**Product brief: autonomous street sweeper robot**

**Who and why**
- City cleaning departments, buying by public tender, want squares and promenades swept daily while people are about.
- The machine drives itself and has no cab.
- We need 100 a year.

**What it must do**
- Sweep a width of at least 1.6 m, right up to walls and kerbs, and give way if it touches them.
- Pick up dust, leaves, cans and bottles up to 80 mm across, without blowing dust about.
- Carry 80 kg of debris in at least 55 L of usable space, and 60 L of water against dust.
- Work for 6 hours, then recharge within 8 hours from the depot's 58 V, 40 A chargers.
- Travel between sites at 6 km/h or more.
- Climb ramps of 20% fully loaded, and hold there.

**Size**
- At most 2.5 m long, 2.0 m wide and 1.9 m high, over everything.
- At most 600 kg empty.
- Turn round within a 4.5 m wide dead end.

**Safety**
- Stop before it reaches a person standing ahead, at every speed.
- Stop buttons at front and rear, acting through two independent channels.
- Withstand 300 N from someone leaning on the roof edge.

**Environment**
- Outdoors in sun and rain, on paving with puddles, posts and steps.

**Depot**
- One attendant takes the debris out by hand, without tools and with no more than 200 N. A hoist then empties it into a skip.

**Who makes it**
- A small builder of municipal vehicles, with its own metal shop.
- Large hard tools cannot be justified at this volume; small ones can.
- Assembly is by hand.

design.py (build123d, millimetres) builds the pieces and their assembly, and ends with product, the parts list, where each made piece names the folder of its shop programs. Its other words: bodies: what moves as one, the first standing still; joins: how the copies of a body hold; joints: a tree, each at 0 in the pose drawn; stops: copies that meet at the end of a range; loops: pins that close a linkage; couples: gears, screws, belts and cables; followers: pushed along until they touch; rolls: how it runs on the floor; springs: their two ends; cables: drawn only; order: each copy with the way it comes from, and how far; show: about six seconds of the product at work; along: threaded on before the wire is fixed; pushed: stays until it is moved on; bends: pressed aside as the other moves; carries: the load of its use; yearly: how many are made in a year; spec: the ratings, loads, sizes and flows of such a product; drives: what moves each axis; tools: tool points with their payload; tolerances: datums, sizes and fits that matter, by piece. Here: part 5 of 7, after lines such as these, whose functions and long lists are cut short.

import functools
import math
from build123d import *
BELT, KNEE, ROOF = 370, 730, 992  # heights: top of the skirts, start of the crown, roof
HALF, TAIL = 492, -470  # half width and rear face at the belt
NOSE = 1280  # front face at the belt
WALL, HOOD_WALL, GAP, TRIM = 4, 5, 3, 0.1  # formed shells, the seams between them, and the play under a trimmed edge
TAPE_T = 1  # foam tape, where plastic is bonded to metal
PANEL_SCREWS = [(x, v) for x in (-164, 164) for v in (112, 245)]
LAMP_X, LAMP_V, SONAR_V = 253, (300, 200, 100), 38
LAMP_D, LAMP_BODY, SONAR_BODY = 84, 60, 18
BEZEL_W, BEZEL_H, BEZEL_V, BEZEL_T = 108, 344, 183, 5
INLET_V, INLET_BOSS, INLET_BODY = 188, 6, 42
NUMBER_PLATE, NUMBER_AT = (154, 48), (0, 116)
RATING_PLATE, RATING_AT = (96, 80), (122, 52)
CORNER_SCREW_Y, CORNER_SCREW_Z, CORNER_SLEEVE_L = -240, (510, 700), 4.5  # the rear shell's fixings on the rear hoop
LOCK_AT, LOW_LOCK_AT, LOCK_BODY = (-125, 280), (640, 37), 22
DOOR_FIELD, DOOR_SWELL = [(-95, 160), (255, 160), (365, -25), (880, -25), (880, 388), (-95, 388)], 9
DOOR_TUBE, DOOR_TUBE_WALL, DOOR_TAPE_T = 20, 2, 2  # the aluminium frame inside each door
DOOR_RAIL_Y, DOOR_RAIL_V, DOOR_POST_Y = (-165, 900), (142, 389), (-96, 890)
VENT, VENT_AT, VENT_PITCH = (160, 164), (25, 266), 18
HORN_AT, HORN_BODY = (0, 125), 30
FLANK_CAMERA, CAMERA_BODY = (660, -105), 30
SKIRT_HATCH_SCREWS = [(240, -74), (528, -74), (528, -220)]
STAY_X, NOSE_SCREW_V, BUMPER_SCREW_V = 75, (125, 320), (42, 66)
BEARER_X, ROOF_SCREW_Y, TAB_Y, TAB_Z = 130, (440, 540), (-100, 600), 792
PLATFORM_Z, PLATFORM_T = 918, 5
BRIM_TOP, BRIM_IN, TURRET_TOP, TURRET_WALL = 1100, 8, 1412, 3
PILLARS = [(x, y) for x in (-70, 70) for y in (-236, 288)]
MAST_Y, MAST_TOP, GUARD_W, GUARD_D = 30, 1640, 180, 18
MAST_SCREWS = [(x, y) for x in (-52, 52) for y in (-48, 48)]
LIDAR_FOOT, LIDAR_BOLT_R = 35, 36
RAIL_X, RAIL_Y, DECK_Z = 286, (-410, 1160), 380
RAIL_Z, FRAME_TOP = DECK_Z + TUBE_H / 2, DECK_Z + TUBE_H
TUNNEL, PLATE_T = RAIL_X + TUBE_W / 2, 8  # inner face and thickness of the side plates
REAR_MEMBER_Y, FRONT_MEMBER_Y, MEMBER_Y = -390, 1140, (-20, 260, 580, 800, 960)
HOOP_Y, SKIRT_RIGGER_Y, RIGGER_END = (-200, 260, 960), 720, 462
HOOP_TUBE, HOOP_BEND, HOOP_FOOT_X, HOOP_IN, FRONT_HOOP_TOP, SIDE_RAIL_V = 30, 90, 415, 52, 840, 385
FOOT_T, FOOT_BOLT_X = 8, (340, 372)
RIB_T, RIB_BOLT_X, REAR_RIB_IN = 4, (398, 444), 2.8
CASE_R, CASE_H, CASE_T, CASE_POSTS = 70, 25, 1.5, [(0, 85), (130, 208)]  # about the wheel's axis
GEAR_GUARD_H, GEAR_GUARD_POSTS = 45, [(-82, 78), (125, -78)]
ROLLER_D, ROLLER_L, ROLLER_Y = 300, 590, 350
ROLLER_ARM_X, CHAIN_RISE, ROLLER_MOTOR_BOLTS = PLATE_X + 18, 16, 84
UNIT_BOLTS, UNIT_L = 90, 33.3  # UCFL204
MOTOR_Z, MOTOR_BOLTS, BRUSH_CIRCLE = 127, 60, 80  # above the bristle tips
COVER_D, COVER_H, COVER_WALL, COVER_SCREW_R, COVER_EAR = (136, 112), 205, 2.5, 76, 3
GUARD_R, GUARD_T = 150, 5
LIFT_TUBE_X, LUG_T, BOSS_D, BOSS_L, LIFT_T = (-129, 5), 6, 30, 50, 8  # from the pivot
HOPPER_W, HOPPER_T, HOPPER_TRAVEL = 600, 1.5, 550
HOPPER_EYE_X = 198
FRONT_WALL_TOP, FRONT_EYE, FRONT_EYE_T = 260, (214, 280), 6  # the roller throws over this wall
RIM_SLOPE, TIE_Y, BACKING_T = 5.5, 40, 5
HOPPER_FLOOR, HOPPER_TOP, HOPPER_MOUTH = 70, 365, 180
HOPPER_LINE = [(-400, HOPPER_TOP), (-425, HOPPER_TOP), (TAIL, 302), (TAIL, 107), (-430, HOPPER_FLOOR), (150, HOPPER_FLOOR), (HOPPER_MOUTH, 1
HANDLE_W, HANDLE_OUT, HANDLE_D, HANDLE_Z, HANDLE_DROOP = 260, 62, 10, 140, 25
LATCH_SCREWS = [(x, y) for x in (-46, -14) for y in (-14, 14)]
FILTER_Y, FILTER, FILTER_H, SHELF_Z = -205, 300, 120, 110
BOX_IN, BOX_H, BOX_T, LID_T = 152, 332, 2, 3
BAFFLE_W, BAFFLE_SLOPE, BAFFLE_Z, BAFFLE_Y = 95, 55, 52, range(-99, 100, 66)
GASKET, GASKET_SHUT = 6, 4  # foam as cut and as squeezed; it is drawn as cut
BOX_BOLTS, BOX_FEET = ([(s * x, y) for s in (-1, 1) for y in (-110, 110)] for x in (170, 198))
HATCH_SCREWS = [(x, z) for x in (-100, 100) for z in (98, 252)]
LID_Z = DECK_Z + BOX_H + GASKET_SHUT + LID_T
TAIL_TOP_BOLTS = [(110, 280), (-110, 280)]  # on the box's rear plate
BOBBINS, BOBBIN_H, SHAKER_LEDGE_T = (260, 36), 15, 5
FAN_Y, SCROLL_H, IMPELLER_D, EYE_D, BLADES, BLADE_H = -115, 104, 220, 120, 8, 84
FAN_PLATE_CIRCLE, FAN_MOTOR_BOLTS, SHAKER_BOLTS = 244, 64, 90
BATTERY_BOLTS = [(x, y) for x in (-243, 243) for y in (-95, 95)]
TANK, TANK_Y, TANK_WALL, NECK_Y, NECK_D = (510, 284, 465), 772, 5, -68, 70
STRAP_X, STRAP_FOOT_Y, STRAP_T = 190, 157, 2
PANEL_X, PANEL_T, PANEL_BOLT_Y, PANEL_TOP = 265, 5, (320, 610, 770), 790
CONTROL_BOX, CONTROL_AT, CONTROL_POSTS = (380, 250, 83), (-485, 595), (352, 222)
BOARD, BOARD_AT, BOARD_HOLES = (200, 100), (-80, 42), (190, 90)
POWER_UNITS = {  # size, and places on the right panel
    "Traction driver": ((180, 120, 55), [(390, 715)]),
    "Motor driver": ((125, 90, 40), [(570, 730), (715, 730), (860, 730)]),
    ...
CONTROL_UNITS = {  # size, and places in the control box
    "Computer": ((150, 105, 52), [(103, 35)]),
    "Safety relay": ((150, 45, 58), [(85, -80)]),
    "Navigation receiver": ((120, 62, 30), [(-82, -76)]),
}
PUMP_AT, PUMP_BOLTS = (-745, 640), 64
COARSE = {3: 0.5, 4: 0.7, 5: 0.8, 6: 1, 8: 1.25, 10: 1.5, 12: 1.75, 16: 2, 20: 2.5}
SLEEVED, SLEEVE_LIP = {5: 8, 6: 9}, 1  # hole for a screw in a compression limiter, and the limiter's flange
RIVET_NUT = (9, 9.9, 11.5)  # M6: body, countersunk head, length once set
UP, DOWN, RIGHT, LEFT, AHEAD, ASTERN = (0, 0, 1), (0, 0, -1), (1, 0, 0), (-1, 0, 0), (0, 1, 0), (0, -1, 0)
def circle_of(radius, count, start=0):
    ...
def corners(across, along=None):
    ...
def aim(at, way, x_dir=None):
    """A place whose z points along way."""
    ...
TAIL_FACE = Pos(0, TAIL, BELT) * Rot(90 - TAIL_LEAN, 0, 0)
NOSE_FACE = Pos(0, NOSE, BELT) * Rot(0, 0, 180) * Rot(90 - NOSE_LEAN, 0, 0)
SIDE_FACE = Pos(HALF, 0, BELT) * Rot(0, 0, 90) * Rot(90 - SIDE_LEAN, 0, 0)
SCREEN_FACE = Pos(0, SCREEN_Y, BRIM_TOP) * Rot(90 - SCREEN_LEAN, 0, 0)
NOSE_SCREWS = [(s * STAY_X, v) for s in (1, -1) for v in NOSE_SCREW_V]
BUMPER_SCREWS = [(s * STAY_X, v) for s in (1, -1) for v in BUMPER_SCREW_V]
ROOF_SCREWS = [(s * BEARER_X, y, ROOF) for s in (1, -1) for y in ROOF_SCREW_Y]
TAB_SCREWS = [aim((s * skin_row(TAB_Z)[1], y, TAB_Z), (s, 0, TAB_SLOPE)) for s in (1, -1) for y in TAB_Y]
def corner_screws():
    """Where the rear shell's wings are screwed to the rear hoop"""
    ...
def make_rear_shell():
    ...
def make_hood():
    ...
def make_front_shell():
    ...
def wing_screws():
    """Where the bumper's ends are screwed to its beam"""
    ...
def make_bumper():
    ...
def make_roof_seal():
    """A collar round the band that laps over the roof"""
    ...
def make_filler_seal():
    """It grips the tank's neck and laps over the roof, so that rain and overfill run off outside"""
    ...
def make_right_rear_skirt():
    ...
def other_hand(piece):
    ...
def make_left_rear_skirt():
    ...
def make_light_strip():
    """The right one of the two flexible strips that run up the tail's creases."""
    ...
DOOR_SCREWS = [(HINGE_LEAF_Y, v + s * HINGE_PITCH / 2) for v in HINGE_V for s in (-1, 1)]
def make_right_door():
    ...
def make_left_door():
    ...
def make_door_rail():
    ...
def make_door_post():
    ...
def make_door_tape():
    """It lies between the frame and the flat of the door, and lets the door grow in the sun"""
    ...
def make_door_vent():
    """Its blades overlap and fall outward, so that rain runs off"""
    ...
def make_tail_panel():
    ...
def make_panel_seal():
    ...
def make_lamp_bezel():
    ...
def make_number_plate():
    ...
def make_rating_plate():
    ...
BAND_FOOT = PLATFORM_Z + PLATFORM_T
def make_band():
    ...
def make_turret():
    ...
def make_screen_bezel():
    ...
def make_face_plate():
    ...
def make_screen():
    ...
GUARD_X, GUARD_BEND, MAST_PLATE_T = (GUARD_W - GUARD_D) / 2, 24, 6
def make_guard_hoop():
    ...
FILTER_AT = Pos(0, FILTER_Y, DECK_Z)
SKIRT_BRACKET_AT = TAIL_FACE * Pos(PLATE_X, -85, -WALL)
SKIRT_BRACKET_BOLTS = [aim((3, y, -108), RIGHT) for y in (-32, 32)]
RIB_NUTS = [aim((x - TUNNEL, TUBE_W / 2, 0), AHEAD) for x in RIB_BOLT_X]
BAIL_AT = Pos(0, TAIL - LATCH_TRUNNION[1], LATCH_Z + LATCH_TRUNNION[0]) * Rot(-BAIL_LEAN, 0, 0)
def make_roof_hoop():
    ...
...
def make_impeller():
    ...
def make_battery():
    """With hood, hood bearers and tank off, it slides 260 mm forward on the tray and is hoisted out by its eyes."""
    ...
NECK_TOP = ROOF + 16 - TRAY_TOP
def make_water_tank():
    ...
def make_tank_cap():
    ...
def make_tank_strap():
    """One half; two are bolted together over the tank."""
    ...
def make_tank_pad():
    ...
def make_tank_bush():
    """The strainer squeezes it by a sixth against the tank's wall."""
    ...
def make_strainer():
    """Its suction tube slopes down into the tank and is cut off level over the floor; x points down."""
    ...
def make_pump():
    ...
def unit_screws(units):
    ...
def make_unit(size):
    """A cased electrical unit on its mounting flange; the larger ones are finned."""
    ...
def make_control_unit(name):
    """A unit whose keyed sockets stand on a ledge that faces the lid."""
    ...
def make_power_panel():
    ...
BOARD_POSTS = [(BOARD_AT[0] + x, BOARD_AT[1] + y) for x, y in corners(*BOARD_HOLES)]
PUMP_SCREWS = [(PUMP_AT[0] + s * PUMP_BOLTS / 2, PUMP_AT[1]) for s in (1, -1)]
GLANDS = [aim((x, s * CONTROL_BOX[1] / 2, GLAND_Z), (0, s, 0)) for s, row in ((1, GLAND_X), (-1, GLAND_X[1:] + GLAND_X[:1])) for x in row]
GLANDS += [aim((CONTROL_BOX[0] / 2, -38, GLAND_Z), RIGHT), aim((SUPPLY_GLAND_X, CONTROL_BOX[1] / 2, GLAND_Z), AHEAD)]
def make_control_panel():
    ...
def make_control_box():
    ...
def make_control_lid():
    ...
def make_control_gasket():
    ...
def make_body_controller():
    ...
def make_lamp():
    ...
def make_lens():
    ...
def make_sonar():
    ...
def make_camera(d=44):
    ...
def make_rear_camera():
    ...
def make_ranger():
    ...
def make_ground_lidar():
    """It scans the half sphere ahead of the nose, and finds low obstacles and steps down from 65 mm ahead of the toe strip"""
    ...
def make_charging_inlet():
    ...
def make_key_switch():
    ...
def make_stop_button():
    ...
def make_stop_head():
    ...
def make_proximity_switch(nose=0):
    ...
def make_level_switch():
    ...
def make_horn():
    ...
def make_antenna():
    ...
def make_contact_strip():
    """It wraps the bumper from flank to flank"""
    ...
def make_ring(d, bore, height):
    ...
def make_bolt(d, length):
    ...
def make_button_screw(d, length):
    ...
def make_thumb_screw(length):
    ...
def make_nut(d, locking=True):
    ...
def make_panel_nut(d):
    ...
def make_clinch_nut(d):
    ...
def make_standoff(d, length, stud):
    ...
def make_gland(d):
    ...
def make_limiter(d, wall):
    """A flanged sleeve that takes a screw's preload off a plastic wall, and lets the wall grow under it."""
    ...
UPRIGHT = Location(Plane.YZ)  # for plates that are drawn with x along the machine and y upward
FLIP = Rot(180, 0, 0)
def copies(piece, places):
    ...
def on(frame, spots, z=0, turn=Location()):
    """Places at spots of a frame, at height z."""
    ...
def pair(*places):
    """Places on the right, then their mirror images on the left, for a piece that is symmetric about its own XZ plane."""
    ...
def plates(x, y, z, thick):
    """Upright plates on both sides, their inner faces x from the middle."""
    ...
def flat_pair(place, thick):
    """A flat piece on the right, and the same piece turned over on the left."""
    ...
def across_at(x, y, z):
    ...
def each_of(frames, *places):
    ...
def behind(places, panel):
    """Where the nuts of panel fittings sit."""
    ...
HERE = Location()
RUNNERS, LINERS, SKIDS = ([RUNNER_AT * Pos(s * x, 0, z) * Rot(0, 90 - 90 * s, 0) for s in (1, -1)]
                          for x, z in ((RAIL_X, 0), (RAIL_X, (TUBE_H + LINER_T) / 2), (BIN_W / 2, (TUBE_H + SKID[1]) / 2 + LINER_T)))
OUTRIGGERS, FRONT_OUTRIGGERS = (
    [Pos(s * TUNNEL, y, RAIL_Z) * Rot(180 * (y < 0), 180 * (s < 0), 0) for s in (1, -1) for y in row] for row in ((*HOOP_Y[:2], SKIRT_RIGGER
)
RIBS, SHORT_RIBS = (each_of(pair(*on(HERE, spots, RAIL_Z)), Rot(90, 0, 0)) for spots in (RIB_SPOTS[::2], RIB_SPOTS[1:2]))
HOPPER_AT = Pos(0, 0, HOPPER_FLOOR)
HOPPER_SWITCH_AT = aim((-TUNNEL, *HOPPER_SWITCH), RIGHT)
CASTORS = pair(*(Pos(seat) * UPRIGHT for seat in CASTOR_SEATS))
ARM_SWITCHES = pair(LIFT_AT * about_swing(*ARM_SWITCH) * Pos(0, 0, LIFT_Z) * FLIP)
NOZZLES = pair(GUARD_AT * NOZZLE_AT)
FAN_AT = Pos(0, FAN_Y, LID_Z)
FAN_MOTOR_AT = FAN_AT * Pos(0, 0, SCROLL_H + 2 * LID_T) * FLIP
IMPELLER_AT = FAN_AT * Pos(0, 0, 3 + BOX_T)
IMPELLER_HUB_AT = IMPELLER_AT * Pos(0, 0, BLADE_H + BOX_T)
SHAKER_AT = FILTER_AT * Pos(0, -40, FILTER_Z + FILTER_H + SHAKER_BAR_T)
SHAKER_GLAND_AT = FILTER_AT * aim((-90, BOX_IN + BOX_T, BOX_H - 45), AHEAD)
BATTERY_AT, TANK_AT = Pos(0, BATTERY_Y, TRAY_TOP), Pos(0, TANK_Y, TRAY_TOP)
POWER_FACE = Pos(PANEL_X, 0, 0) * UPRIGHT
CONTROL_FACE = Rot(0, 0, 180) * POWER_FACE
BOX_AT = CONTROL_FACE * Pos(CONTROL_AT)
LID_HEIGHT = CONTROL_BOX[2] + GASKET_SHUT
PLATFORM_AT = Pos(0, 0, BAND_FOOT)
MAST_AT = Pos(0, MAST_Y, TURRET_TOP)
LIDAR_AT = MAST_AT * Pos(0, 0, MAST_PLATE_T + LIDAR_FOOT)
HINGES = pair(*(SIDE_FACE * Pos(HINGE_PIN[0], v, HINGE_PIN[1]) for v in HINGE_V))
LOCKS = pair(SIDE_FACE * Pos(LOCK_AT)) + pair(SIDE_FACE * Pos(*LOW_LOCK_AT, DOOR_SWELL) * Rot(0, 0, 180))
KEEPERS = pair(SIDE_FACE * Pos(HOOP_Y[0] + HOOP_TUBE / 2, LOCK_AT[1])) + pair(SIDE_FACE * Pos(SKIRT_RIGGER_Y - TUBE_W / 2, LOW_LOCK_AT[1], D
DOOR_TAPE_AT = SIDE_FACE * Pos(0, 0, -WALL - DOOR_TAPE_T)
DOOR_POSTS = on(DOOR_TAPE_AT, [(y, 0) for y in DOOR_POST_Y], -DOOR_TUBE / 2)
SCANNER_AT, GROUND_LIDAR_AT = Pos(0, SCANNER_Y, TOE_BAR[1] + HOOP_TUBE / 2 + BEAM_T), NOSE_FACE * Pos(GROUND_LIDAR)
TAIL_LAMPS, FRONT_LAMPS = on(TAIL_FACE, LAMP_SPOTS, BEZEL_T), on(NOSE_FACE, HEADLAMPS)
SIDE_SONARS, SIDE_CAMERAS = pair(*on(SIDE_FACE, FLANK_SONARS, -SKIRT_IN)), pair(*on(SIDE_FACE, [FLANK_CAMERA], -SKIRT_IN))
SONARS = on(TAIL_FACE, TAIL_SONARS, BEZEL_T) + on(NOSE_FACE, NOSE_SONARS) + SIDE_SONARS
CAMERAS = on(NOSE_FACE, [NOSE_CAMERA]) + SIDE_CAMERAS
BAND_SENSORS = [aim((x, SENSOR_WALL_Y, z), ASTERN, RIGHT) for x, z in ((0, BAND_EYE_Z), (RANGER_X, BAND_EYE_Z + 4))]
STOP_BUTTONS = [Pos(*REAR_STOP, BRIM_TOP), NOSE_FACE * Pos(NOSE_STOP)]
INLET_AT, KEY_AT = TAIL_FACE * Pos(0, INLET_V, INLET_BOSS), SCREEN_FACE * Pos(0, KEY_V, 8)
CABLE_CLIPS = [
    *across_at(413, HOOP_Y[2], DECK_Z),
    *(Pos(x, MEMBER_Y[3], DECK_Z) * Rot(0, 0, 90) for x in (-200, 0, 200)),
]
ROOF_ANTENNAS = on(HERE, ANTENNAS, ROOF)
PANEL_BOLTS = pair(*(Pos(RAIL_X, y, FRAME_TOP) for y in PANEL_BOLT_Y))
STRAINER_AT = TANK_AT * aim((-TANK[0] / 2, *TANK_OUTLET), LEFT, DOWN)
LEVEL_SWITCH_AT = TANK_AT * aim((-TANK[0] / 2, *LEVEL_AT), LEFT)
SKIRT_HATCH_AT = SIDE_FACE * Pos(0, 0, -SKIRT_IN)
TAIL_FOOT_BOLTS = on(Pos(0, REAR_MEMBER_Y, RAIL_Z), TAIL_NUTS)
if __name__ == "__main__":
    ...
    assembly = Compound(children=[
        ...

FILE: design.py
        *copies(make_nut(10, False), on(HERE, NOZZLES, GUARD_T)),  # Nozzle nut, thread lock
        # Hopper
        HOPPER_AT * make_hopper_pan(),  # Hopper pan-1
        HOPPER_AT * Pos(HOPPER_IN, 0) * make_right_hopper_side(),  # Right hopper side-1
        HOPPER_AT * Pos(-HOPPER_IN, 0) * make_left_hopper_side(),  # Left hopper side-1
        HOPPER_AT * RIM_AT * Pos(0, TIE_Y - RIM_Y, -HOPPER_T) * make_hopper_tie(),  # Hopper tie-1
        HOPPER_AT * make_hopper_backing(),  # Hopper backing-1
        Pos(0, TAIL, HANDLE_Z) * Rot(90 + HANDLE_DROOP, 0, 0) * make_hopper_handle(),  # Hopper handle-1
        *copies(make_hopper_skid(), SKIDS),  # Hopper skid
        *copies(make_hopper_eye(), plates(HOPPER_EYE_X, *HOPPER_LINE[1], 0)),  # Hopper eye
        *copies(make_front_eye(), flat_pair(Pos(FRONT_EYE[0], HOPPER_MOUTH - HOPPER_T, FRONT_EYE[1]) * Rot(90, 0, 0), FRONT_EYE_T)),  # Front hopper eye
        Pos(0, *CASTOR_SEATS[0][1:]) * UPRIGHT * make_rear_castor_axle(),  # Rear castor axle-1
        Pos(0, *CASTOR_SEATS[1][1:]) * UPRIGHT * make_front_castor_axle(),  # Front castor axle-1
        *copies(make_hopper_wheel(), on(HERE, CASTORS, 0.2)),  # Hopper wheel
        *copies(make_ring(18, 6.4, 1.6), on(HERE, CASTORS, 22.4)),  # Castor washer
        *copies(make_button_screw(6, 12), on(HERE, CASTORS, 24)),  # Castor screw, thread lock
        HOPPER_AT * LATCH_AT * make_latch_base(),  # Latch base-1
        HOPPER_AT * LATCH_AT * make_latch_lever(),  # Latch lever-1
        HOPPER_AT * LATCH_AT * make_latch_grip(),  # Latch grip-1
        BAIL_AT * make_latch_bail(),  # Latch bail-1
        *copies(make_button_screw(5, 10), on(HOPPER_AT * LATCH_AT, LATCH_SCREWS, 3)),  # Latch screw, thread lock
        HOPPER_SWITCH_AT * make_proximity_switch(20),  # Hopper switch-1
        # Filter and fan
        *copies(make_filter_box_side(), pair(FILTER_AT)),  # Filter box side
        FILTER_AT * Pos(0, BOX_IN + BOX_T) * Rot(90, 0, 0) * make_filter_box_front(),  # Filter box front-1
        FILTER_AT * HATCH_AT * Pos(0, 0, -4) * make_filter_box_rear(),  # Filter box rear-1
        FILTER_AT * Pos(0, 0, SHELF_Z - BOX_T) * make_filter_shelf(),  # Filter shelf-1
        *copies(make_baffle(), on(FILTER_AT, [(0, y) for y in BAFFLE_Y], BAFFLE_Z, Rot(BAFFLE_SLOPE, 0, 0))),  # Baffle
        SHAKER_AT * Pos(0, 0, -SHAKER_BAR_T) * make_shaker_bar(),  # Shaker bar-1
        *copies(make_shaker_ledge(), pair(SHAKER_AT * Pos(0, 0, BOBBIN_H))),  # Shaker ledge
        *copies(make_bobbin(), on(SHAKER_AT, corners(*BOBBINS))),  # Bobbin
        *copies(make_button_screw(6, 12), on(SHAKER_AT, corners(*BOBBINS), BOBBIN_H + SHAKER_LEDGE_T)),  # Bobbin screw, thread lock
        *copies(make_bolt(6, 10), on(FILTER_AT, BOX_FEET, BOX_T)),  # Filter box bolt, thread lock
        SHAKER_AT * make_shaker(),  # Shaker motor-1
        *copies(make_bolt(6, 16), on(SHAKER_AT, circle_of(SHAKER_BOLTS / 2, 2), 8)),  # Shaker bolt, thread lock
        FILTER_AT * Pos(0, 0, FILTER_Z) * make_filter(),  # Filter-1
        FILTER_AT * Pos(0, 0, SHELF_Z) * make_filter_gasket(),  # Filter gasket-1
        FILTER_AT * HATCH_AT * Pos(0, 0, GASKET_SHUT - GASKET) * make_hatch_gasket(),  # Hatch gasket-1
        FILTER_AT * HATCH_AT * Pos(0, 0, GASKET_SHUT) * make_filter_hatch(),  # Filter hatch-1
        *copies(make_bolt(6, 16), on(FILTER_AT * HATCH_AT, HATCH_SCREWS, GASKET_SHUT + BOX_T)),  # Filter cover bolt, thread lock
        FILTER_AT * Pos(0, 0, BOX_H) * make_lid_gasket(),  # Lid gasket-1
        *copies(make_ring(10, 6.4, GASKET_SHUT), on(FILTER_AT, BOX_BOLTS, BOX_H) + on(FILTER_AT * HATCH_AT, HATCH_SCREWS)),  # Gasket spacer
        FILTER_AT * Pos(0, 0, BOX_H + GASKET_SHUT) * make_filter_lid(),  # Filter lid-1
        *copies(make_bolt(6, 16), on(FILTER_AT, BOX_BOLTS, LID_Z - DECK_Z)),  # Filter cover bolt, thread lock
        FAN_AT * make_fan_scroll(),  # Fan scroll-1
        FAN_AT * Pos(0, 0, SCROLL_H) * make_fan_top(),  # Fan top-1
        FAN_AT * OUTLET_AT * make_outlet_plate(),  # Outlet plate-1
        FAN_AT * OUTLET_AT * Pos(0, 0, BOX_T) * make_outlet_spigot(),  # Outlet spigot-1
        FAN_AT * OUTLET_AT * Pos(0, 0, 24) * make_exhaust_hose(),  # Exhaust hose-1
        FAN_AT * OUTLET_AT * Pos(0, 0, 32) * make_hose_clip(),  # Hose clip-1
        FAN_AT * Pos(0, 0, SCROLL_H + LID_T) * make_fan_motor_plate(),  # Fan motor plate-1
        *copies(make_bolt(6, 12), on(FAN_AT, FAN_PLATE_SPOTS, SCROLL_H + 2 * LID_T)),  # Fan plate bolt, thread lock
        FAN_MOTOR_AT * make_fan_motor(),  # Fan motor-1
        FAN_MOTOR_AT * make_output_shaft(14, 14, 42.5, 40),  # Fan motor shaft-1
        *copies(make_button_screw(6, 12), on(FAN_MOTOR_AT, corners(FAN_MOTOR_BOLTS), LID_T)),  # Fan motor screw, thread lock
        IMPELLER_AT * make_impeller(),  # Impeller-1
        IMPELLER_HUB_AT * Pos(0, 0, -24) * FLIP * make_ring(20, 5.3, 1.5),  # Impeller washer-1
        IMPELLER_HUB_AT * Pos(0, 0, -25.5) * FLIP * make_button_screw(5, 12),  # Impeller screw, thread lock-1
        # Battery, water and electrics
        BATTERY_AT * make_battery(),  # Battery-1
        *copies(make_bolt(8, 16), on(BATTERY_AT, BATTERY_BOLTS, 5)),  # Battery bolt, thread lock
        TANK_AT * make_water_tank(),  # Water tank-1
        TANK_AT * Pos(0, NECK_Y, NECK_TOP) * make_tank_cap(),  # Tank cap-1
        *copies(make_tank_pad(), on(TANK_AT, [(STRAP_X, 0), (-STRAP_X, 0)], TANK[2])),  # Tank pad
        *copies(make_tank_strap(), [TANK_AT * Pos(s * STRAP_X, 0) * Rot(0, 0, turn) for turn in (0, 180) for s in (1, -1)]),  # Tank strap
        *copies(make_bolt(6, 12), on(TANK_AT, corners(2 * STRAP_X, 2 * STRAP_FOOT_Y), STRAP_T)),  # Bracket bolt, thread lock
        *copies(make_bolt(6, 16), [TANK_AT * aim((s * STRAP_X, STRAP_T, TANK[2] + GASKET_SHUT + 15), AHEAD) for s in (1, -1)]),  # Strap bolt
        *copies(make_nut(6), [TANK_AT * aim((s * STRAP_X, -STRAP_T, TANK[2] + GASKET_SHUT + 15), ASTERN) for s in (1, -1)]),  # Strap nut
        STRAINER_AT * Pos(0, 0, 2) * make_strainer(),  # Strainer-1
        *copies(make_tank_bush(), [STRAINER_AT, LEVEL_SWITCH_AT]),  # Tank bush
        LEVEL_SWITCH_AT * Pos(0, 0, 2) * make_level_switch(),  # Level switch-1
        CONTROL_FACE * Pos(PUMP_AT) * make_pump(),  # Pump-1
        *copies(make_button_screw(5, 10), on(CONTROL_FACE, PUMP_SCREWS, 4)),  # Pump screw, thread lock
        Pos(PANEL_X, 0, FRAME_TOP) * make_power_panel(),  # Power panel-1
        Pos(-PANEL_X, 0, FRAME_TOP) * make_control_panel(),  # Control panel-1
        *copies(make_bolt(6, 16), on(HERE, PANEL_BOLTS, PANEL_T)),  # Frame bolt, thread lock
        *copies(make_unit(POWER_UNITS["Traction driver"][0]), on(POWER_FACE, POWER_UNITS["Traction driver"][1])),  # Traction driver
        *copies(make_unit(POWER_UNITS["Motor driver"][0]), on(POWER_FACE, POWER_UNITS["Motor driver"][1])),  # Motor driver
        *copies(make_unit(POWER_UNITS["Brush driver"][0]), on(POWER_FACE, POWER_UNITS["Brush driver"][1])),  # Brush driver
        *copies(make_unit(POWER_UNITS["Converter 24 V"][0]), on(POWER_FACE, POWER_UNITS["Converter 24 V"][1])),  # Converter 24 V
        *copies(make_unit(POWER_UNITS["Converter 12 V"][0]), on(POWER_FACE, POWER_UNITS["Converter 12 V"][1])),  # Converter 12 V
        *copies(make_unit(POWER_UNITS["Fuse block"][0]), on(POWER_FACE, POWER_UNITS["Fuse block"][1])),  # Fuse block
        *copies(make_unit(POWER_UNITS["Contactor"][0]), on(POWER_FACE, POWER_UNITS["Contactor"][1])),  # Contactor
        *copies(make_unit(POWER_UNITS["Precharge resistor"][0]), on(POWER_FACE, POWER_UNITS["Precharge resistor"][1])),  # Precharge resistor
        *copies(make_unit(POWER_UNITS["Main fuse"][0]), on(POWER_FACE, POWER_UNITS["Main fuse"][1])),  # Main fuse
        *copies(make_unit(POWER_UNITS["Charge fuse"][0]), on(POWER_FACE, POWER_UNITS["Charge fuse"][1])),  # Charge fuse
        *copies(make_unit(POWER_UNITS["Isolator"][0]), on(POWER_FACE, POWER_UNITS["Isolator"][1])),  # Isolator
        *copies(make_button_screw(5, 8), on(POWER_FACE, unit_screws(POWER_UNITS), 3)),  # Power unit screw, thread lock
        BOX_AT * make_control_box(),  # Control box-1
        *copies(make_control_unit("Computer"), on(BOX_AT, CONTROL_UNITS["Computer"][1], 2)),  # Computer
        *copies(make_control_unit("Safety relay"), on(BOX_AT, CONTROL_UNITS["Safety relay"][1], 2)),  # Safety relay
        *copies(make_control_unit("Navigation receiver"), on(BOX_AT, CONTROL_UNITS["Navigation receiver"][1], 2)),  # Navigation receiver
        *copies(make_button_screw(5, 10), on(BOX_AT, unit_screws(CONTROL_UNITS), 5)),  # Control unit screw
        *copies(make_standoff(3, 10, 6), on(BOX_AT, BOARD_POSTS, 2)),  # Board standoff
        BOX_AT * Pos(*BOARD_AT, 12) * make_body_controller(),  # Body controller-1
        *copies(make_button_screw(3, 6), on(BOX_AT, BOARD_POSTS, 13.6)),  # Board screw
        *copies(make_standoff(5, LID_HEIGHT - 2, 8), on(BOX_AT, corners(*CONTROL_POSTS), 2)),  # Lid post
        BOX_AT * Pos(0, 0, LID_HEIGHT - GASKET) * make_control_gasket(),  # Control gasket-1
        BOX_AT * Pos(0, 0, LID_HEIGHT) * make_control_lid(),  # Control lid-1
        *copies(make_button_screw(5, 12), on(BOX_AT, corners(*CONTROL_POSTS), LID_HEIGHT + 2)),  # Control lid screw, thread lock
        SHAKER_GLAND_AT * make_gland(12),  # Small cable gland-1
        *copies(make_panel_nut(12), behind([SHAKER_GLAND_AT], BOX_T) + behind([HOPPER_SWITCH_AT], PLATE_T) + behind(ARM_SWITCHES, LIFT_T)),  # Small ring nut
        *copies(make_gland(20), on(BOX_AT, GLANDS)),  # Cable gland
        *copies(make_panel_nut(20), behind(on(BOX_AT, GLANDS), 2)),  # Gland nut
        *copies(make_cable_clip(), CABLE_CLIPS),  # Cable clip
        # Upper frame
        *copies(make_hoop_foot(), pair(*(Pos(HOOP_FOOT_X, y, FRAME_TOP) for y in HOOP_Y))),  # Hoop foot
        *copies(make_roof_hoop(), [Pos(0, y, FRAME_TOP + FOOT_T) for y in HOOP_Y[:2]]),  # Roof hoop
        Pos(0, HOOP_Y[2], FRAME_TOP + FOOT_T) * make_front_hoop(),  # Front hoop-1
        *copies(make_rear_side_rail(), pair(SIDE_FACE * Pos(HOOP_Y[0] + HOOP_TUBE / 2, SIDE_RAIL_V, -HOOP_IN))),  # Rear side rail

        *copies(make_front_side_rail(), pair(SIDE_FACE * Pos(HOOP_Y[1] + HOOP_TUBE / 2, SIDE_RAIL_V, -HOOP_IN))),  # Front side rail
        *copies(make_hood_tab(), [Pos(0, y) * Rot(0, 0, turn) * TAB_AT for turn in (0, 180) for y in TAB_Y]),  # Hood tab
        *copies(make_keeper(), KEEPERS),  # Keeper
        *copies(make_corner_tab(), corner_screws()),  # Corner tab
        *copies(make_door_pad(), each_of(KEEPERS, Pos(22, 0, -WALL - GASKET_SHUT))),  # Door pad
        *copies(make_bolt(8, 80), pair(*(Pos(x, y, DECK_Z) * FLIP for y in HOOP_Y for x in FOOT_BOLT_X))),  # Foot bolt
        *copies(make_nut(8), pair(*(Pos(x, y, FRAME_TOP + FOOT_T) for y in HOOP_Y for x in FOOT_BOLT_X))),  # Foot nut
        Pos(0, 0, PLATFORM_Z) * make_platform(),  # Platform-1
        PLATFORM_AT * Pos(0, MAST_Y) * make_mast_post(),  # Mast post-1
        PLATFORM_AT * Pos(0, MAST_Y, POST_L) * make_mast_head(),  # Mast head-1
        *copies(make_bolt(6, 16), on(PLATFORM_AT, PLATFORM_BOLTS)),  # Frame bolt, thread lock
        *copies(make_pillar(), on(PLATFORM_AT, PILLARS)),  # Pillar
        *copies(make_bolt(6, 16), on(PLATFORM_AT, PILLARS, -PLATFORM_T, FLIP)),  # Frame bolt, thread lock
        PLATFORM_AT * make_sensor_bracket(),  # Sensor bracket-1
        *copies(make_bolt(6, 12), on(PLATFORM_AT, SENSOR_WALL_BOLTS, 2)),  # Bracket bolt, thread lock
        *copies(make_hood_bearer(), across_at(BEARER_X, BEARER_FOOT_Y, BAND_FOOT)),  # Hood bearer
        *copies(make_bolt(6, 12), across_at(BEARER_X, BEARER_FOOT_Y, BAND_FOOT + 3)),  # Bracket bolt, thread lock
        *copies(make_nose_stay(), across_at(STAY_X, NOSE, BELT)),  # Nose stay
        *copies(make_bolt(6, 16), each_of(across_at(STAY_X, FRONT_MEMBER_Y, DECK_Z - 4), FLIP)),  # Frame bolt, thread lock
        *copies(make_bolt(6, 16), pair(*(aim((x, CROSS_BAR[0] + thick, CROSS_BAR[1]), AHEAD) for x, thick in ((STAY_X, 4), (BEARER_X, 3))))),  # Frame bolt, thread lock
        # Shells
        HERE * make_rear_shell(),  # Rear shell-1
        *copies(make_limiter(6, CORNER_SLEEVE_L), corner_screws()),  # Corner sleeve
        *copies(make_button_screw(6, 16), on(HERE, corner_screws(), SLEEVE_LIP)),  # Corner screw
        Pos(0, TAIL, BELT) * make_tail_frame(),  # Tail frame-1
        TAIL_FACE * Pos(0, 0, -WALL - TAPE_T) * make_tail_tape(),  # Tail tape-1
        *copies(make_button_screw(6, 16), on(HERE, TAIL_FOOT_BOLTS, 3)),  # Tail frame bolt, thread lock
        *copies(make_button_screw(6, 12), on(FILTER_AT * HATCH_AT, TAIL_TOP_BOLTS, 3)),  # Tail top bolt, thread lock
        *copies(make_clinch_nut(5), behind(on(TAIL_FACE, PANEL_SCREWS), WALL + TAPE_T + 3)),  # Tail panel nut
        TAIL_FACE * Pos(0, 0, -WALL) * make_panel_seal(),  # Panel seal-1
        TAIL_FACE * make_tail_panel(),  # Tail panel-1
        *copies(make_limiter(5, WALL + TAPE_T), on(TAIL_FACE, PANEL_SCREWS)),  # Tail panel sleeve
        *copies(make_button_screw(5, 12), on(TAIL_FACE, PANEL_SCREWS, SLEEVE_LIP)),  # Tail panel screw
        TAIL_FACE * Pos(NUMBER_AT) * make_number_plate(),  # Number plate-1
        TAIL_FACE * Pos(RATING_AT) * make_rating_plate(),  # Rating plate-1
        INLET_AT * make_charging_inlet(),  # Charging inlet-1
        *copies(make_panel_nut(INLET_BODY), behind([INLET_AT], WALL)),  # Inlet nut
        *copies(make_lamp_bezel(), on(TAIL_FACE, [(LAMP_X, 0), (-LAMP_X, 0)])),  # Lamp bezel
        *copies(make_lamp(), TAIL_LAMPS + FRONT_LAMPS),  # Lamp
        *copies(make_lens(), TAIL_LAMPS[0::3]),  # Amber lens
        *copies(make_lens(), TAIL_LAMPS[1::3]),  # Red lens
        *copies(make_lens(), TAIL_LAMPS[2::3] + FRONT_LAMPS),  # White lens
        *copies(make_panel_nut(LAMP_BODY), behind(TAIL_LAMPS, BEZEL_T + WALL) + behind(FRONT_LAMPS, WALL)),  # Lamp nut
        HERE * make_light_strip(),  # Right light strip-1
        HERE * other_hand(make_light_strip()),  # Left light strip-1
        HERE * make_right_rear_skirt(),  # Right rear skirt-1
        HERE * make_left_rear_skirt(),  # Left rear skirt-1
        *copies(make_skirt_bracket(), pair(SKIRT_BRACKET_AT)),  # Skirt bracket
        *copies(make_bolt(6, 12), pair(*on(SKIRT_BRACKET_AT, SKIRT_BRACKET_BOLTS))),  # Bracket bolt, thread lock
        Pos(HALF, 0, BELT) * make_right_side_skirt(),  # Right side skirt-1
        Pos(-HALF, 0, BELT) * make_left_side_skirt(),  # Left side skirt-1
        *copies(make_skirt_rib(), RIBS),  # Skirt rib
        *copies(make_short_rib(), SHORT_RIBS),  # Short rib
        *copies(make_skirt_hatch(), flat_pair(SKIRT_HATCH_AT, SKIRT_T)),  # Skirt hatch
        *copies(make_thumb_screw(10), pair(*on(SKIRT_HATCH_AT, SKIRT_HATCH_SCREWS, SKIRT_T))),  # Thumb screw, nylon patch
        *copies(make_bolt(6, 16), each_of(OUTRIGGERS, *on(HERE, RIB_NUTS, RIB_T))),  # Frame bolt, thread lock
        HERE * make_bumper(),  # Bumper-1
        HERE * make_contact_strip(),  # Contact strip-1
        HERE * make_front_shell(),  # Front shell-1
        *copies(make_limiter(6, WALL), on(NOSE_FACE, BUMPER_SCREWS + NOSE_SCREWS) + wing_screws()),  # Nose sleeve
        *copies(make_button_screw(6, 16), on(HERE, on(NOSE_FACE, BUMPER_SCREWS + NOSE_SCREWS) + wing_screws(), SLEEVE_LIP)),  # Nose screw
        NOSE_FACE * Pos(HORN_AT) * make_horn(),  # Horn-1
        *copies(make_panel_nut(HORN_BODY), behind(on(NOSE_FACE, [HORN_AT]), WALL)),  # Horn nut
        HERE * make_hood(),  # Hood-1
        HERE * make_filler_seal(),  # Filler seal-1
        *copies(make_limiter(6, HOOD_WALL), on(HERE, ROOF_SCREWS + TAB_SCREWS)),  # Hood sleeve
        *copies(make_button_screw(6, 16), on(HERE, ROOF_SCREWS + TAB_SCREWS, SLEEVE_LIP)),  # Hood screw
        *copies(make_antenna(), ROOF_ANTENNAS),  # Antenna
        *copies(make_panel_nut(16), behind(ROOF_ANTENNAS, HOOD_WALL)),  # Antenna nut
        SIDE_FACE * make_right_door(),  # Right door-1
        Rot(0, 0, 180) * SIDE_FACE * make_left_door(),  # Left door-1
        *copies(make_door_tape(), flat_pair(DOOR_TAPE_AT, DOOR_TAPE_T)),  # Door tape
        *copies(make_door_rail(), pair(*on(DOOR_TAPE_AT, [(0, v) for v in DOOR_RAIL_V], -DOOR_TUBE / 2))),  # Door rail
        *copies(make_door_post(), flat_pair(DOOR_POSTS[0], 0) + flat_pair(DOOR_POSTS[1], 0)),  # Door post
        *copies(make_door_vent(), [Rot(0, 0, 90 - 90 * s) * SIDE_FACE * Pos(s * VENT_AT[0], VENT_AT[1], DOOR_SWELL) for s in (1, -1)]),  # Door vent
        *copies(make_hinge_leaf(), HINGES),  # Hinge leaf
        *copies(make_hinge_wing(), HINGES),  # Hinge wing
        *copies(make_bolt(6, 16), pair(*HINGE_BOLTS)),  # Hinge bolt, thread lock
        *copies(make_limiter(6, WALL), pair(*on(SIDE_FACE, DOOR_SCREWS))),  # Door sleeve
        *copies(make_button_screw(6, 12), pair(*on(SIDE_FACE, DOOR_SCREWS, SLEEVE_LIP))),  # Door screw
        *copies(make_lock_body(), LOCKS),  # Lock body
        *copies(make_lock_barrel(), LOCKS),  # Lock barrel
        *copies(make_lock_cam(), LOCKS),  # Lock cam
        *copies(make_button_screw(5, 8), behind(LOCKS, 20.7)),  # Lock screw, thread lock
        *copies(make_panel_nut(LOCK_BODY), behind(LOCKS, WALL)),  # Lock nut
        *copies(make_sonar(), SONARS),  # Ultrasonic sensor
        *copies(make_panel_nut(SONAR_BODY), behind(SONARS[:2], BEZEL_T + WALL) + behind(SONARS[2:4], WALL) + behind(SIDE_SONARS, SKIRT_T)),  # Sensor nut
        *copies(make_camera(), CAMERAS),  # Camera
        *copies(make_panel_nut(CAMERA_BODY), behind(CAMERAS[:1], WALL) + behind(SIDE_CAMERAS, SKIRT_T) + behind(BAND_SENSORS, 2) + behind([GROUND_LIDAR_AT], WALL)),  # Camera nut
        GROUND_LIDAR_AT * make_ground_lidar(),  # Ground lidar-1
        # Turret and mast
        HERE * make_band(),  # Band-1
        HERE * make_roof_seal(),  # Roof seal-1
        BAND_SENSORS[0] * make_rear_camera(),  # Rear camera-1
        BAND_SENSORS[1] * make_ranger(),  # Rear range sensor-1
        HERE * make_turret(),  # Turret-1
        *copies(make_limiter(6, TURRET_WALL), on(HERE, PILLARS, BRIM_TOP)),  # Turret sleeve
        *copies(make_button_screw(6, 12), on(HERE, PILLARS, BRIM_TOP + SLEEVE_LIP)),  # Turret screw
        SCREEN_FACE * make_screen_bezel(),  # Screen bezel-1
        SCREEN_FACE * make_face_plate(),  # Face plate-1
        SCREEN_FACE * make_screen(),  # Screen-1
        SCREEN_FACE * Pos(0, 0, -TURRET_WALL - TAPE_T) * make_screen_tape(),  # Screen tape-1
        KEY_AT * make_key_switch(),  # Key switch-1
        *copies(make_panel_nut(19), behind([KEY_AT], 8 + TURRET_WALL)),  # Key switch nut
        *copies(make_stop_button(), STOP_BUTTONS),  # Emergency stop button
        *copies(make_stop_head(), STOP_BUTTONS),  # Emergency stop head
        *copies(make_panel_nut(22), behind(STOP_BUTTONS[:1], TURRET_WALL) + behind(STOP_BUTTONS[1:], WALL)),  # Stop button nut
        MAST_AT * make_mast_plate(),  # Mast plate-1
        MAST_AT * Pos(0, 0, MAST_PLATE_T) * make_guard_hoop(),  # Guard hoop-1
        *copies(make_button_screw(6, 16), on(MAST_AT, MAST_SCREWS, MAST_PLATE_T)),  # Mast screw, nylon patch
        MAST_AT * Pos(0, 0, MAST_PLATE_T) * make_lidar_pedestal(),  # Lidar pedestal-1
        LIDAR_AT * make_lidar(),  # Lidar-1
        LIDAR_AT * Pos(0, 0, 22) * make_lidar_window(),  # Lidar window-1
        *copies(make_button_screw(5, 50), on(MAST_AT, circle_of(LIDAR_BOLT_R, 4), 0, FLIP)),  # Lidar screw, nylon patch
    ])


# ======== The product

ORANGE, GREEN, TEAL, BLACK = "#f8643c paint", "#a4c83c paint", "#3cdcc0 paint", "#25262c paint"
FRAME, STRONG, SHEET = ("mild steel S235", BLACK), ("structural steel S355", BLACK), ("steel DC01", BLACK)
HOPPER, DUCT = ("steel DC01", "#33343b paint"), ("mild steel S235", "grey paint")
SHAFT, TURNED, STAINLESS = ("steel C45", "zinc steel"), ("free-cutting steel 11SMnPb30", "zinc steel"), ("stainless steel 304", "stainless steel")
LIGHT, BRACKET, ALLOY = ("aluminium 5052-H32", "aluminium"), ("aluminium 5052-H32", BLACK), ("aluminium 6061-T6", "black anodised aluminium")
RUBBER, FOAM, POLYMER = ("rubber EPDM", "black rubber"), ("foam", "black rubber"), ("acetal (POM)", "dark grey plastic")
STEEL, ZINC, BEARING = ("steel", "steel"), ("zinc steel", "zinc steel"), ("bearing steel 100Cr6", "ground steel")

TRANSAXLE = "twin-motor transaxle, 52 N m a side; each side: gearbox 15:1, brushless motor 48 V 1.2 kW 3000 rpm, encoder, spring brake 10 N m with hand release"
SERVO = "servo gear motor 48 V 400 W 3000 rpm, planetary gearbox 25:1, 28 N m, absolute encoder"
ROLLER_MOTOR = "brushless gear motor 48 V 750 W, gearbox 5:1, 600 rpm, 12 N m, Hall encoder, IP65"
BRUSH_MOTOR = "brushless gear motor 48 V 150 W, gearbox 25:1, 120 rpm, 10 N m, Hall encoder, IP65"
FAN_MOTOR = "brushless motor 48 V 500 W, 2800 rpm, 1.7 N m, Hall encoder"
ARM_ACTUATOR = "self-locking linear actuator 24 V, 750 N, 15 mm/s, stroke 50, long clevis, end switches and potentiometer"
ROLLER_ACTUATOR = "self-locking linear actuator 24 V, 1500 N, 10 mm/s, stroke 50, long clevis, end switches and potentiometer"
REAR_WHEEL, FRONT_WHEEL = "solid rubber wheel 400 x 100, 4 holes on 100", "solid rubber wheel 300 x 100, bored 47"
FLANGE_UNIT, ARM_BUSH = "two-bolt flange bearing unit, 20 mm shaft, triple-lip seals, greased for life", "flanged plain bush 16 x 18 x 17, flange 24, plastic"
RIDER = "round chain rider 50 for 08B-1, PE-UHMW on a steel hub, M10"
LATCH, HINGE, LOCK = "toggle latch with U-bolt, 3000 N", "cranked enclosure hinge 60 with stop", "quarter-turn lock M22 with detents"
LAMP, LIGHT_STRIP = "round LED lamp 84, 24 V 2 W", "self-adhesive flexible LED strip 11 x 6, 24 V 6 W"
STOP, LIDAR = "emergency stop button 22 mm, 40 mm head, twist release, 2 NC, short body", "32-line spinning lidar, 12 V 14 W, Ethernet"
SCANNER = "outdoor safety laser scanner, 3 m protective field, switched fields, 70 ms, two safety outputs, 24 V 5 W, IP67"


def made(folder, material, finish):
    return {"folder": folder, "material": material, "finish": finish}


def standard(name, finish="zinc steel"):
    return {"bought": name, "finish": finish}


def bought(name, material, finish, grams, threads=()):
    return {"bought": name, "material": material, "finish": finish, "grams": grams, **({"threads": threads} if threads else {})}


def thread(male, d, start, end, pitch=None):
    return {"male": male, "d": d, "pitch": pitch or COARSE[d], "from": start, "to": end}


def tapped(d, z0, z1, spots=((0, 0),), pitch=None):
    return [thread(False, d, (*p, z0), (*p, z1), pitch) for p in spots]


def threaded(d, z0, z1, pitch=None):
    return [thread(True, d, (0, 0, z0), (0, 0, z1), pitch)]


def limiter(d, wall, finish="stainless steel"):
    return bought(f"flanged compression limiter for M{d}, {wall} long", "stainless steel", finish, round(0.0079 * make_limiter(d, wall).volume, 1))


def seats(spots, fit):
    return {"general": "ISO 2768-mK", "features": [{"at": at, "size": fit, "ra": 1.6} for at in spots]}


def panel_nut(d):
    return bought(f"ring nut M{d} x 1.5", "PA6", "black plastic", round(d / 8), tapped(d, 0, 5, pitch=1.5))


def thumb_screw(length):
    return bought(f"knurled thumb screw DIN 653 M6 x {length}", "stainless steel", "black paint", 20, threaded(6, 0, -length))


pieces = {
    # Chassis
    "Rail": made("rail", *FRAME),
    "Cross member": made("cross_member", *FRAME),
    "Rear member": made("rear_member", *FRAME),
    "Front member": made("front_member", *FRAME),
    "Outrigger": made("outrigger", *FRAME),
    "Front outrigger": made("front_outrigger", *FRAME),
    "Side plate": made("side_plate", *STRONG),
    "Stub axle": made("stub_axle", *STRONG),
    "Deck": made("deck", *FRAME),
    "Runner": made("runner", *FRAME),
    "Runner liner": made("runner_liner", "acetal (POM)", "black plastic"),
    "Liner washer": bought("thick washer DIN 7349 M6", *ZINC, 5),
    "Liner screw, thread lock": standard("ISO4017 M6x20"),
    "Mouth cheek": made("mouth_cheek", *FRAME),
    "Sill": made("sill", *FRAME),
    "Mudguard": made("mudguard", *SHEET),
    "Rear bay floor": made("rear_bay_floor", *SHEET),
    "Control bay floor": made("control_bay_floor", *SHEET),
    "Front bay floor": made("front_bay_floor", *SHEET),
    "Bay grommet": bought("rubber grommet for a 40 mm hole, 40 x 32, 1.5 mm panel", *RUBBER, 6),
    "Loom grommet": bought("rubber grommet for a 20 mm hole, 20 x 16, 1.5 mm panel", *RUBBER, 2),
    "Bumper beam": made("bumper_beam", *FRAME),
    "Bumper tab": made("bumper_tab", *FRAME),
    "Toe hanger": made("toe_hanger", *FRAME),
    "Toe bar": made("toe_bar", *FRAME),
    "Toe strip": bought("safety contact edge 30 x 26 x 560, self-adhesive, 8k2", *RUBBER, 300),
    "Scanner shelf": made("scanner_shelf", *FRAME),
    "Safety scanner": bought(SCANNER, "aluminium", "yellow paint", 640),
    "Safety scanner window": bought(SCANNER, "PC", "#1c1c24 plastic", 25),
    "Scanner screw, thread lock": standard("ISO7380 M5x10"),
    "Latch hook": made("latch_hook", *STRONG),
    "Axle pad": made("axle_pad", *FRAME),
    "Tray": made("tray", *FRAME),
    "Steering plate": made("steering_plate", *FRAME),
    "Stop post": made("stop_post", *FRAME),
    "Arm lug": made("arm_lug", *FRAME),
    "Arm anchor": made("arm_anchor", *FRAME),
    "Roller anchor": made("roller_anchor", *FRAME),
    "Inner lug": made("inner_lug", *FRAME),
    "Hopper seal": bought("self-adhesive soft foam strip 18 x 18", "foam", "black rubber", 20),
    "Seal web": made("seal_web", *FRAME),
    "Seal ledge": made("seal_ledge", *FRAME),
    "Rim seal": bought("self-adhesive soft foam strip 20 x 10 with a sliding skin", *FOAM, 15),
    "Hopper buffer": bought("self-adhesive rubber buffer 25 x 25 x 12, 70 Shore A", *RUBBER, 9),
    "Rivet nut": bought("blind rivet nut M6, small countersunk head, sheet 0.5-3, steel", *ZINC, 3, tapped(6, 6.5 - RIVET_NUT[2], -RIVET_NUT[2])),
    "Clinch nut": standard("CLINCH M6"),
    "Weld nut": bought("hexagon weld nut DIN 929 M8", "mild steel S235", BLACK, 5, tapped(8, -0.8, 5.7)),
    # Traction
    "Wheel hub": made("wheel_hub", *SHAFT),
    "Hub bearing outer ring": bought("ball bearing 6206-2RS, 30 x 62 x 16", *BEARING, 110),
    "Hub bearing inner ring": bought("ball bearing 6206-2RS, 30 x 62 x 16", *BEARING, 90),
    "Hub spacer": made("hub_spacer", *TURNED),
    "Hub seal": bought("shaft seal DIN 3760 A 40 x 62 x 7", "rubber NBR", "black rubber", 20),
    "Wheel sprocket": bought("plate sprocket 08B-1, 30 teeth, bore 70, 4 holes", "steel C45", "zinc steel", 420),
    "Sprocket bolt, thread lock": standard("ISO4017 M8x20"),
    "Axle washer": bought("thick washer DIN 7349 17 x 40 x 6", *ZINC, 48),
    "Axle nut": standard("ISO7040 M16"),
    "Rear rim": bought(REAR_WHEEL, "steel", "black paint", 3500),
    "Rear tyre": bought(REAR_WHEEL, "rubber NR", "black rubber", 9800),
    "Wheel bolt": standard("ISO4017 M12x25"),
    "Transaxle": bought(TRANSAXLE, "aluminium and steel", "aluminium", 25500),
    "Half shaft": bought(TRANSAXLE, *STEEL, 550, tapped(8, 31.5, 13.5)),
    "Transaxle bolt, thread lock": standard("ISO4017 M10x25"),
    "Sprocket": bought("sprocket 08B-1, 15 teeth, bore 20, keyway 6", "steel C45", "zinc steel", 320),
    "Wheel chain": bought("roller chain 08B-1, simplex, 72 pitches, nickel plated", *STEEL, 640),
    "Rider hub": bought(RIDER, *ZINC, 118, tapped(10, 0, CASE_H - 1)),
    "Chain rider": bought(RIDER, "HDPE", "black plastic", 26),
    "Rider washer": bought("large washer ISO 7093 M10", *ZINC, 12),
    "Rider bolt, thread lock": standard("ISO4017 M10x30"),
    "Chain case post": bought("hexagon standoff M6 x 25, male and female", *ZINC, 16, threaded(6, 0, -7) + tapped(6, CASE_H, CASE_H - 15)),
    "Chain case rim": made("chain_case_rim", *SHEET),
    "Chain case cover": made("chain_case_cover", *SHEET),
    "Chain case screw, thread lock": standard("ISO7380 M6x12"),
    "Sprocket guard": made("sprocket_guard", *SHEET),
    # Steering
    "Kingpin housing": made("kingpin_housing", *SHAFT),
    "Housing bolt, thread lock": standard("ISO4017 M8x25"),
    "Kingpin bearing outer ring": bought("taper roller bearing 30207, 35 x 72 x 18.25", *BEARING, 106),
    "Kingpin bearing inner ring": bought("taper roller bearing 30207, 35 x 72 x 18.25", *BEARING, 214),
    "Kingpin seal": bought("shaft seal DIN 3760 A 50 x 72 x 8", "rubber NBR", "black rubber", 26),
    "Kingpin": made("kingpin", *STRONG),
    "Fork crown": made("fork_crown", *STRONG),
    "Fork cheek": made("fork_cheek", *STRONG),
    "Foot guard": made("foot_guard", *FRAME),
    "Kingpin key": bought("parallel key DIN 6885 A 8 x 7 x 28", *STEEL, 12),
    "Steering gear": made("steering_gear", *SHAFT),
    "Kingpin washer": standard("ISO7089 M20"),
    "Kingpin nut": standard("ISO7040 M20"),
    "Gear guard post": bought("hexagon standoff M6 x 45, male and female", *ZINC, 30, threaded(6, 0, -8) + tapped(6, GEAR_GUARD_H, GEAR_GUARD_H - 15)),
    "Gear guard": made("gear_guard", *SHEET),
    "Servo bracket": made("servo_bracket", *FRAME),
    "Servo bracket bolt, thread lock": standard("ISO4017 M8x16"),
    "Servo dowel": bought("spring pin ISO 8752 10 x 16", "stainless spring steel 301", "stainless steel", 6),
    "Steering servo": bought(SERVO, "aluminium and steel", "dark grey paint", 4300),
    "Servo shaft": bought(SERVO, *STEEL, 280, tapped(8, 41.5, 23.5)),
    "Steering pinion": made("steering_pinion", "alloy steel 42CrMo4", "zinc steel"),
    "Servo screw, thread lock": standard("ISO7380 M6x16"),
    "Front rim": bought(FRONT_WHEEL, "aluminium", "grey paint", 1900),
    "Front tyre": bought(FRONT_WHEEL, "rubber NR", "black rubber", 4700),
    "Front bearing outer ring": bought("ball bearing 6204-2RS, 20 x 47 x 14", *BEARING, 58),
    "Front bearing inner ring": bought("ball bearing 6204-2RS, 20 x 47 x 14", *BEARING, 48),
    "Axle sleeve": made("axle_sleeve", *TURNED),
    "Axle spacer": made("axle_spacer", *TURNED),
    "Front axle bolt": bought("hexagon bolt with shank, ISO 4014 M20 x 170, 8.8", *ZINC, 490, threaded(20, -124, -170)),
    "Front axle nut": standard("ISO7040 M20"),
    # Roller
    "Cross shaft bush": bought("flanged plain bush 20 x 23 x 11.5, flange 30, plastic", *POLYMER, 3),
    "Thrust washer": standard("ISO7089 M20"),
    "Cross shaft": made("cross_shaft", *STRONG),
    "Drive arm": made("drive_arm", *STRONG),
    "Idler arm": made("idler_arm", *STRONG),
    "Idler hub": made("idler_hub", *STRONG),
    "Idler key": bought("parallel key DIN 6885 A 5 x 5 x 20", *STEEL, 4),
    "Idler washer": bought("mudguard washer 6.4 x 25 x 2", *ZINC, 7),
    "Idler bolt, nylon patch": standard("ISO4017 M6x12"),
    "Roller crank": made("roller_crank", *STRONG),
    "Arm collar": made("arm_collar", *STRONG),
    "Collar pin": bought("spring pin ISO 8752 8 x 40", "stainless spring steel 301", "stainless steel", 9),
    "Roller bearing housing": bought(FLANGE_UNIT, "cast iron", "green paint", 388),
    "Roller bearing inner ring": bought(FLANGE_UNIT, *BEARING, 72, [thread(False, 6, (14.1, 0, UNIT_L - 4.8), (10, 0, UNIT_L - 4.8))]),
    "Bearing grub screw": standard("ISO4026 M6x5"),
    "Bearing bolt, thread lock": standard("ISO4017 M10x20"),
    "Roller shaft": made("roller_shaft", *SHAFT),
    "Roller sprocket": bought("sprocket 08B-1, 15 teeth, bore 20, pin hole 8", "steel C45", "zinc steel", 320),
    "Sprocket pin": bought("spring pin ISO 8752 8 x 40", "stainless spring steel 301", "stainless steel", 9),
    "Roller brush": bought("sweeper roller brush 300 x 590, polypropylene bristles", "PP", "#34373e plastic", 5200, tapped(5, ROLLER_L / 2, ROLLER_L / 2 - 14, DISC_SCREWS) + tapped(5, -ROLLER_L / 2, 14 - ROLLER_L / 2, DISC_SCREWS)),
    "String disc": made("string_disc", *STAINLESS),
    "Disc screw, thread lock": standard("ISO7380 M5x12"),
    "Drive pin": bought("spring pin ISO 8752 8 x 60", "stainless spring steel 301", "stainless steel", 14),
    "Roller sleeve": made("roller_sleeve", *TURNED),
    "Roller motor": bought(ROLLER_MOTOR, "aluminium and steel", "dark grey paint", 7200, tapped(8, 0, -18, corners(ROLLER_MOTOR_BOLTS))),
    "Roller motor shaft": bought(ROLLER_MOTOR, *STEEL, 300, tapped(8, 48, 30)),
    "Roller motor bolt, thread lock": standard("ISO4017 M8x20"),
    "Roller chain": bought("roller chain 08B-1, simplex, 76 pitches, nickel plated", *STEEL, 675),
    "Guard post": bought("hexagon standoff M6 x 75, male and female", *ZINC, 50, threaded(6, 0, -8) + tapped(6, GUARD_POST_L, GUARD_POST_L - 15)),
    "Chain guard": made("chain_guard", *SHEET),
    "Guard screw, thread lock": standard("ISO7380 M6x12"),
    "Roller door": made("roller_door", *FRAME),
    "Slot seal": made("slot_seal", *RUBBER),
    "Thumb screw, nylon patch": thumb_screw(10),
    "Side flap": made("side_flap", *RUBBER),
    "Side flap strip": made("side_flap_strip", *STAINLESS),
    "Flap bolt, thread lock": standard("ISO7380 M6x16"),
    "Side flap screw, nylon patch": thumb_screw(16),
    "Front flap": made("front_flap", *RUBBER),
    "Cross flap": made("cross_flap", *RUBBER),
    "Cross flap strip": made("cross_flap_strip", *STAINLESS),
    "Cross flap bolt, thread lock": standard("ISO7380 M6x12"),
    # Side brushes
    "Lift tube": made("lift_tube", *STRONG),
    "Lift plate": made("lift_plate", *STRONG),
    "Yield plate": made("yield_plate", *STRONG),
    "Lift lever": made("lift_lever", *STRONG),
    "Swing pin": made("swing_pin", "steel C45", BLACK),
    "Stop pin": made("stop_pin", *STRONG),
    "Stop sleeve": bought("rubber sleeve 26 x 15.6 x 16, 70 Shore A", "rubber EPDM", "black rubber", 7),
    "Short spring post": made("short_spring_post", *STRONG),
    "Long spring post": made("long_spring_post", *STRONG),
    "Yield anchor": made("yield_anchor", *STRONG),
    "Yield post": made("yield_post", *STRONG),
    "Arm switch": bought("fail-safe inductive proximity switch M12 with a collar, range 6 mm, 10 to 30 V", "brass", "chrome", 30, threaded(12, 0, -24, 1.5)),
    "Lift bush": bought(ARM_BUSH, *POLYMER, 2),
    "Lift pin": made("lift_pin", *SHAFT),
    "Swing boss": made("swing_boss", *STRONG),
    "Swing bush": bought(ARM_BUSH, *POLYMER, 2),
    "Swing arm": made("swing_arm", *STRONG),
    "Swing tail": made("swing_tail", *STRONG),
    "Guard disc": made("guard_disc", *STRONG),
    "Guard trim": bought("clip-on wear strip for 5 mm plate, PE-UHMW on a barbed spring-steel core, curved to R 150", "HDPE", "black plastic", 60),
    "Arm spring": bought("extension spring with loops, wire 4.5, 34 outside, 34 coils, free length 200 inside the loops, 4.1 N/mm, blackened", "stainless spring steel 301", "blackened steel", 420),
    "Yield spring": bought("extension spring with loops, wire 6, 40 outside, 28 coils, free length 230 inside the loops, 10.3 N/mm", "stainless spring steel 301", "stainless steel", 715),
    "Inner bracket": made("inner_bracket", *STRONG),
    "Inner beam": made("inner_beam", *FRAME),
    "Inner cheek": made("inner_cheek", *STRONG),
    "Brush motor": bought(BRUSH_MOTOR, "aluminium and steel", "dark grey paint", 3100, tapped(6, 0, -14, corners(MOTOR_BOLTS))),
    "Brush motor shaft": bought(BRUSH_MOTOR, *STEEL, 250, tapped(8, 37.5, 19.5)),
    "Brush motor screw, thread lock": standard("ISO7380 M6x16"),
    "Motor cover": made("motor_cover", "ASA", "#2b2d33 plastic"),
    "Grommet": bought("rubber grommet for a 12 mm hole, 12 x 8, 3 mm panel", *RUBBER, 1),
    "Cover sleeve": limiter(5, COVER_EAR),
    "Cover screw, nylon patch": standard("ISO7380 M5x10"),
    "Brush hub": made("brush_hub", *ALLOY),
    "Outer brush": bought("side brush 500, polypropylene bristles", "PP", "#34373e plastic", 1700),
    "Inner brush": bought("side brush 450, polypropylene bristles", "PP", "#34373e plastic", 1400),
    "Brush bolt, thread lock": standard("ISO4017 M6x20"),
    "End washer": bought("large washer ISO 7093 M8", *ZINC, 6),
    "End bolt, thread lock": standard("ISO4017 M8x16"),
    "Arm actuator": bought(ARM_ACTUATOR, "aluminium and zinc", "aluminium", 780),
    "Arm actuator rod": bought(ARM_ACTUATOR, "stainless steel", "chrome", 230),
    "Roller actuator": bought(ROLLER_ACTUATOR, "aluminium and zinc", "aluminium", 820),
    "Roller actuator rod": bought(ROLLER_ACTUATOR, "stainless steel", "chrome", 230),
    "Inner actuator": bought(ARM_ACTUATOR, "aluminium and zinc", "aluminium", 780),
    "Inner actuator rod": bought(ARM_ACTUATOR, "stainless steel", "chrome", 230),
    "Clevis pin": bought("grooved clevis pin 10 x 31", *ZINC, 23),
    "E-clip": standard("DIN6799 8"),
    "Nozzle": bought("angled flat-fan spray nozzle, M10 bulkhead stem with hose barb and anti-drip valve, 0.3 L/min", "brass", "brass", 28, threaded(10, 0, 14)),
    "Nozzle nut, thread lock": standard("ISO4032 M10"),
    # Hopper
    "Hopper pan": made("hopper_pan", *HOPPER),
    "Right hopper side": made("right_hopper_side", *HOPPER),
    "Left hopper side": made("left_hopper_side", *HOPPER),
    "Hopper tie": made("hopper_tie", *HOPPER),
    "Hopper backing": made("hopper_backing", "mild steel S235", HOPPER[1]),
    "Hopper handle": made("hopper_handle", "mild steel S235", "#55575f paint"),
    "Hopper skid": made("hopper_skid", *HOPPER),
    "Hopper eye": made("hopper_eye", *FRAME),
    "Front hopper eye": made("front_hopper_eye", "mild steel S235", HOPPER[1]),
    "Rear castor axle": made("rear_castor_axle", *STRONG),
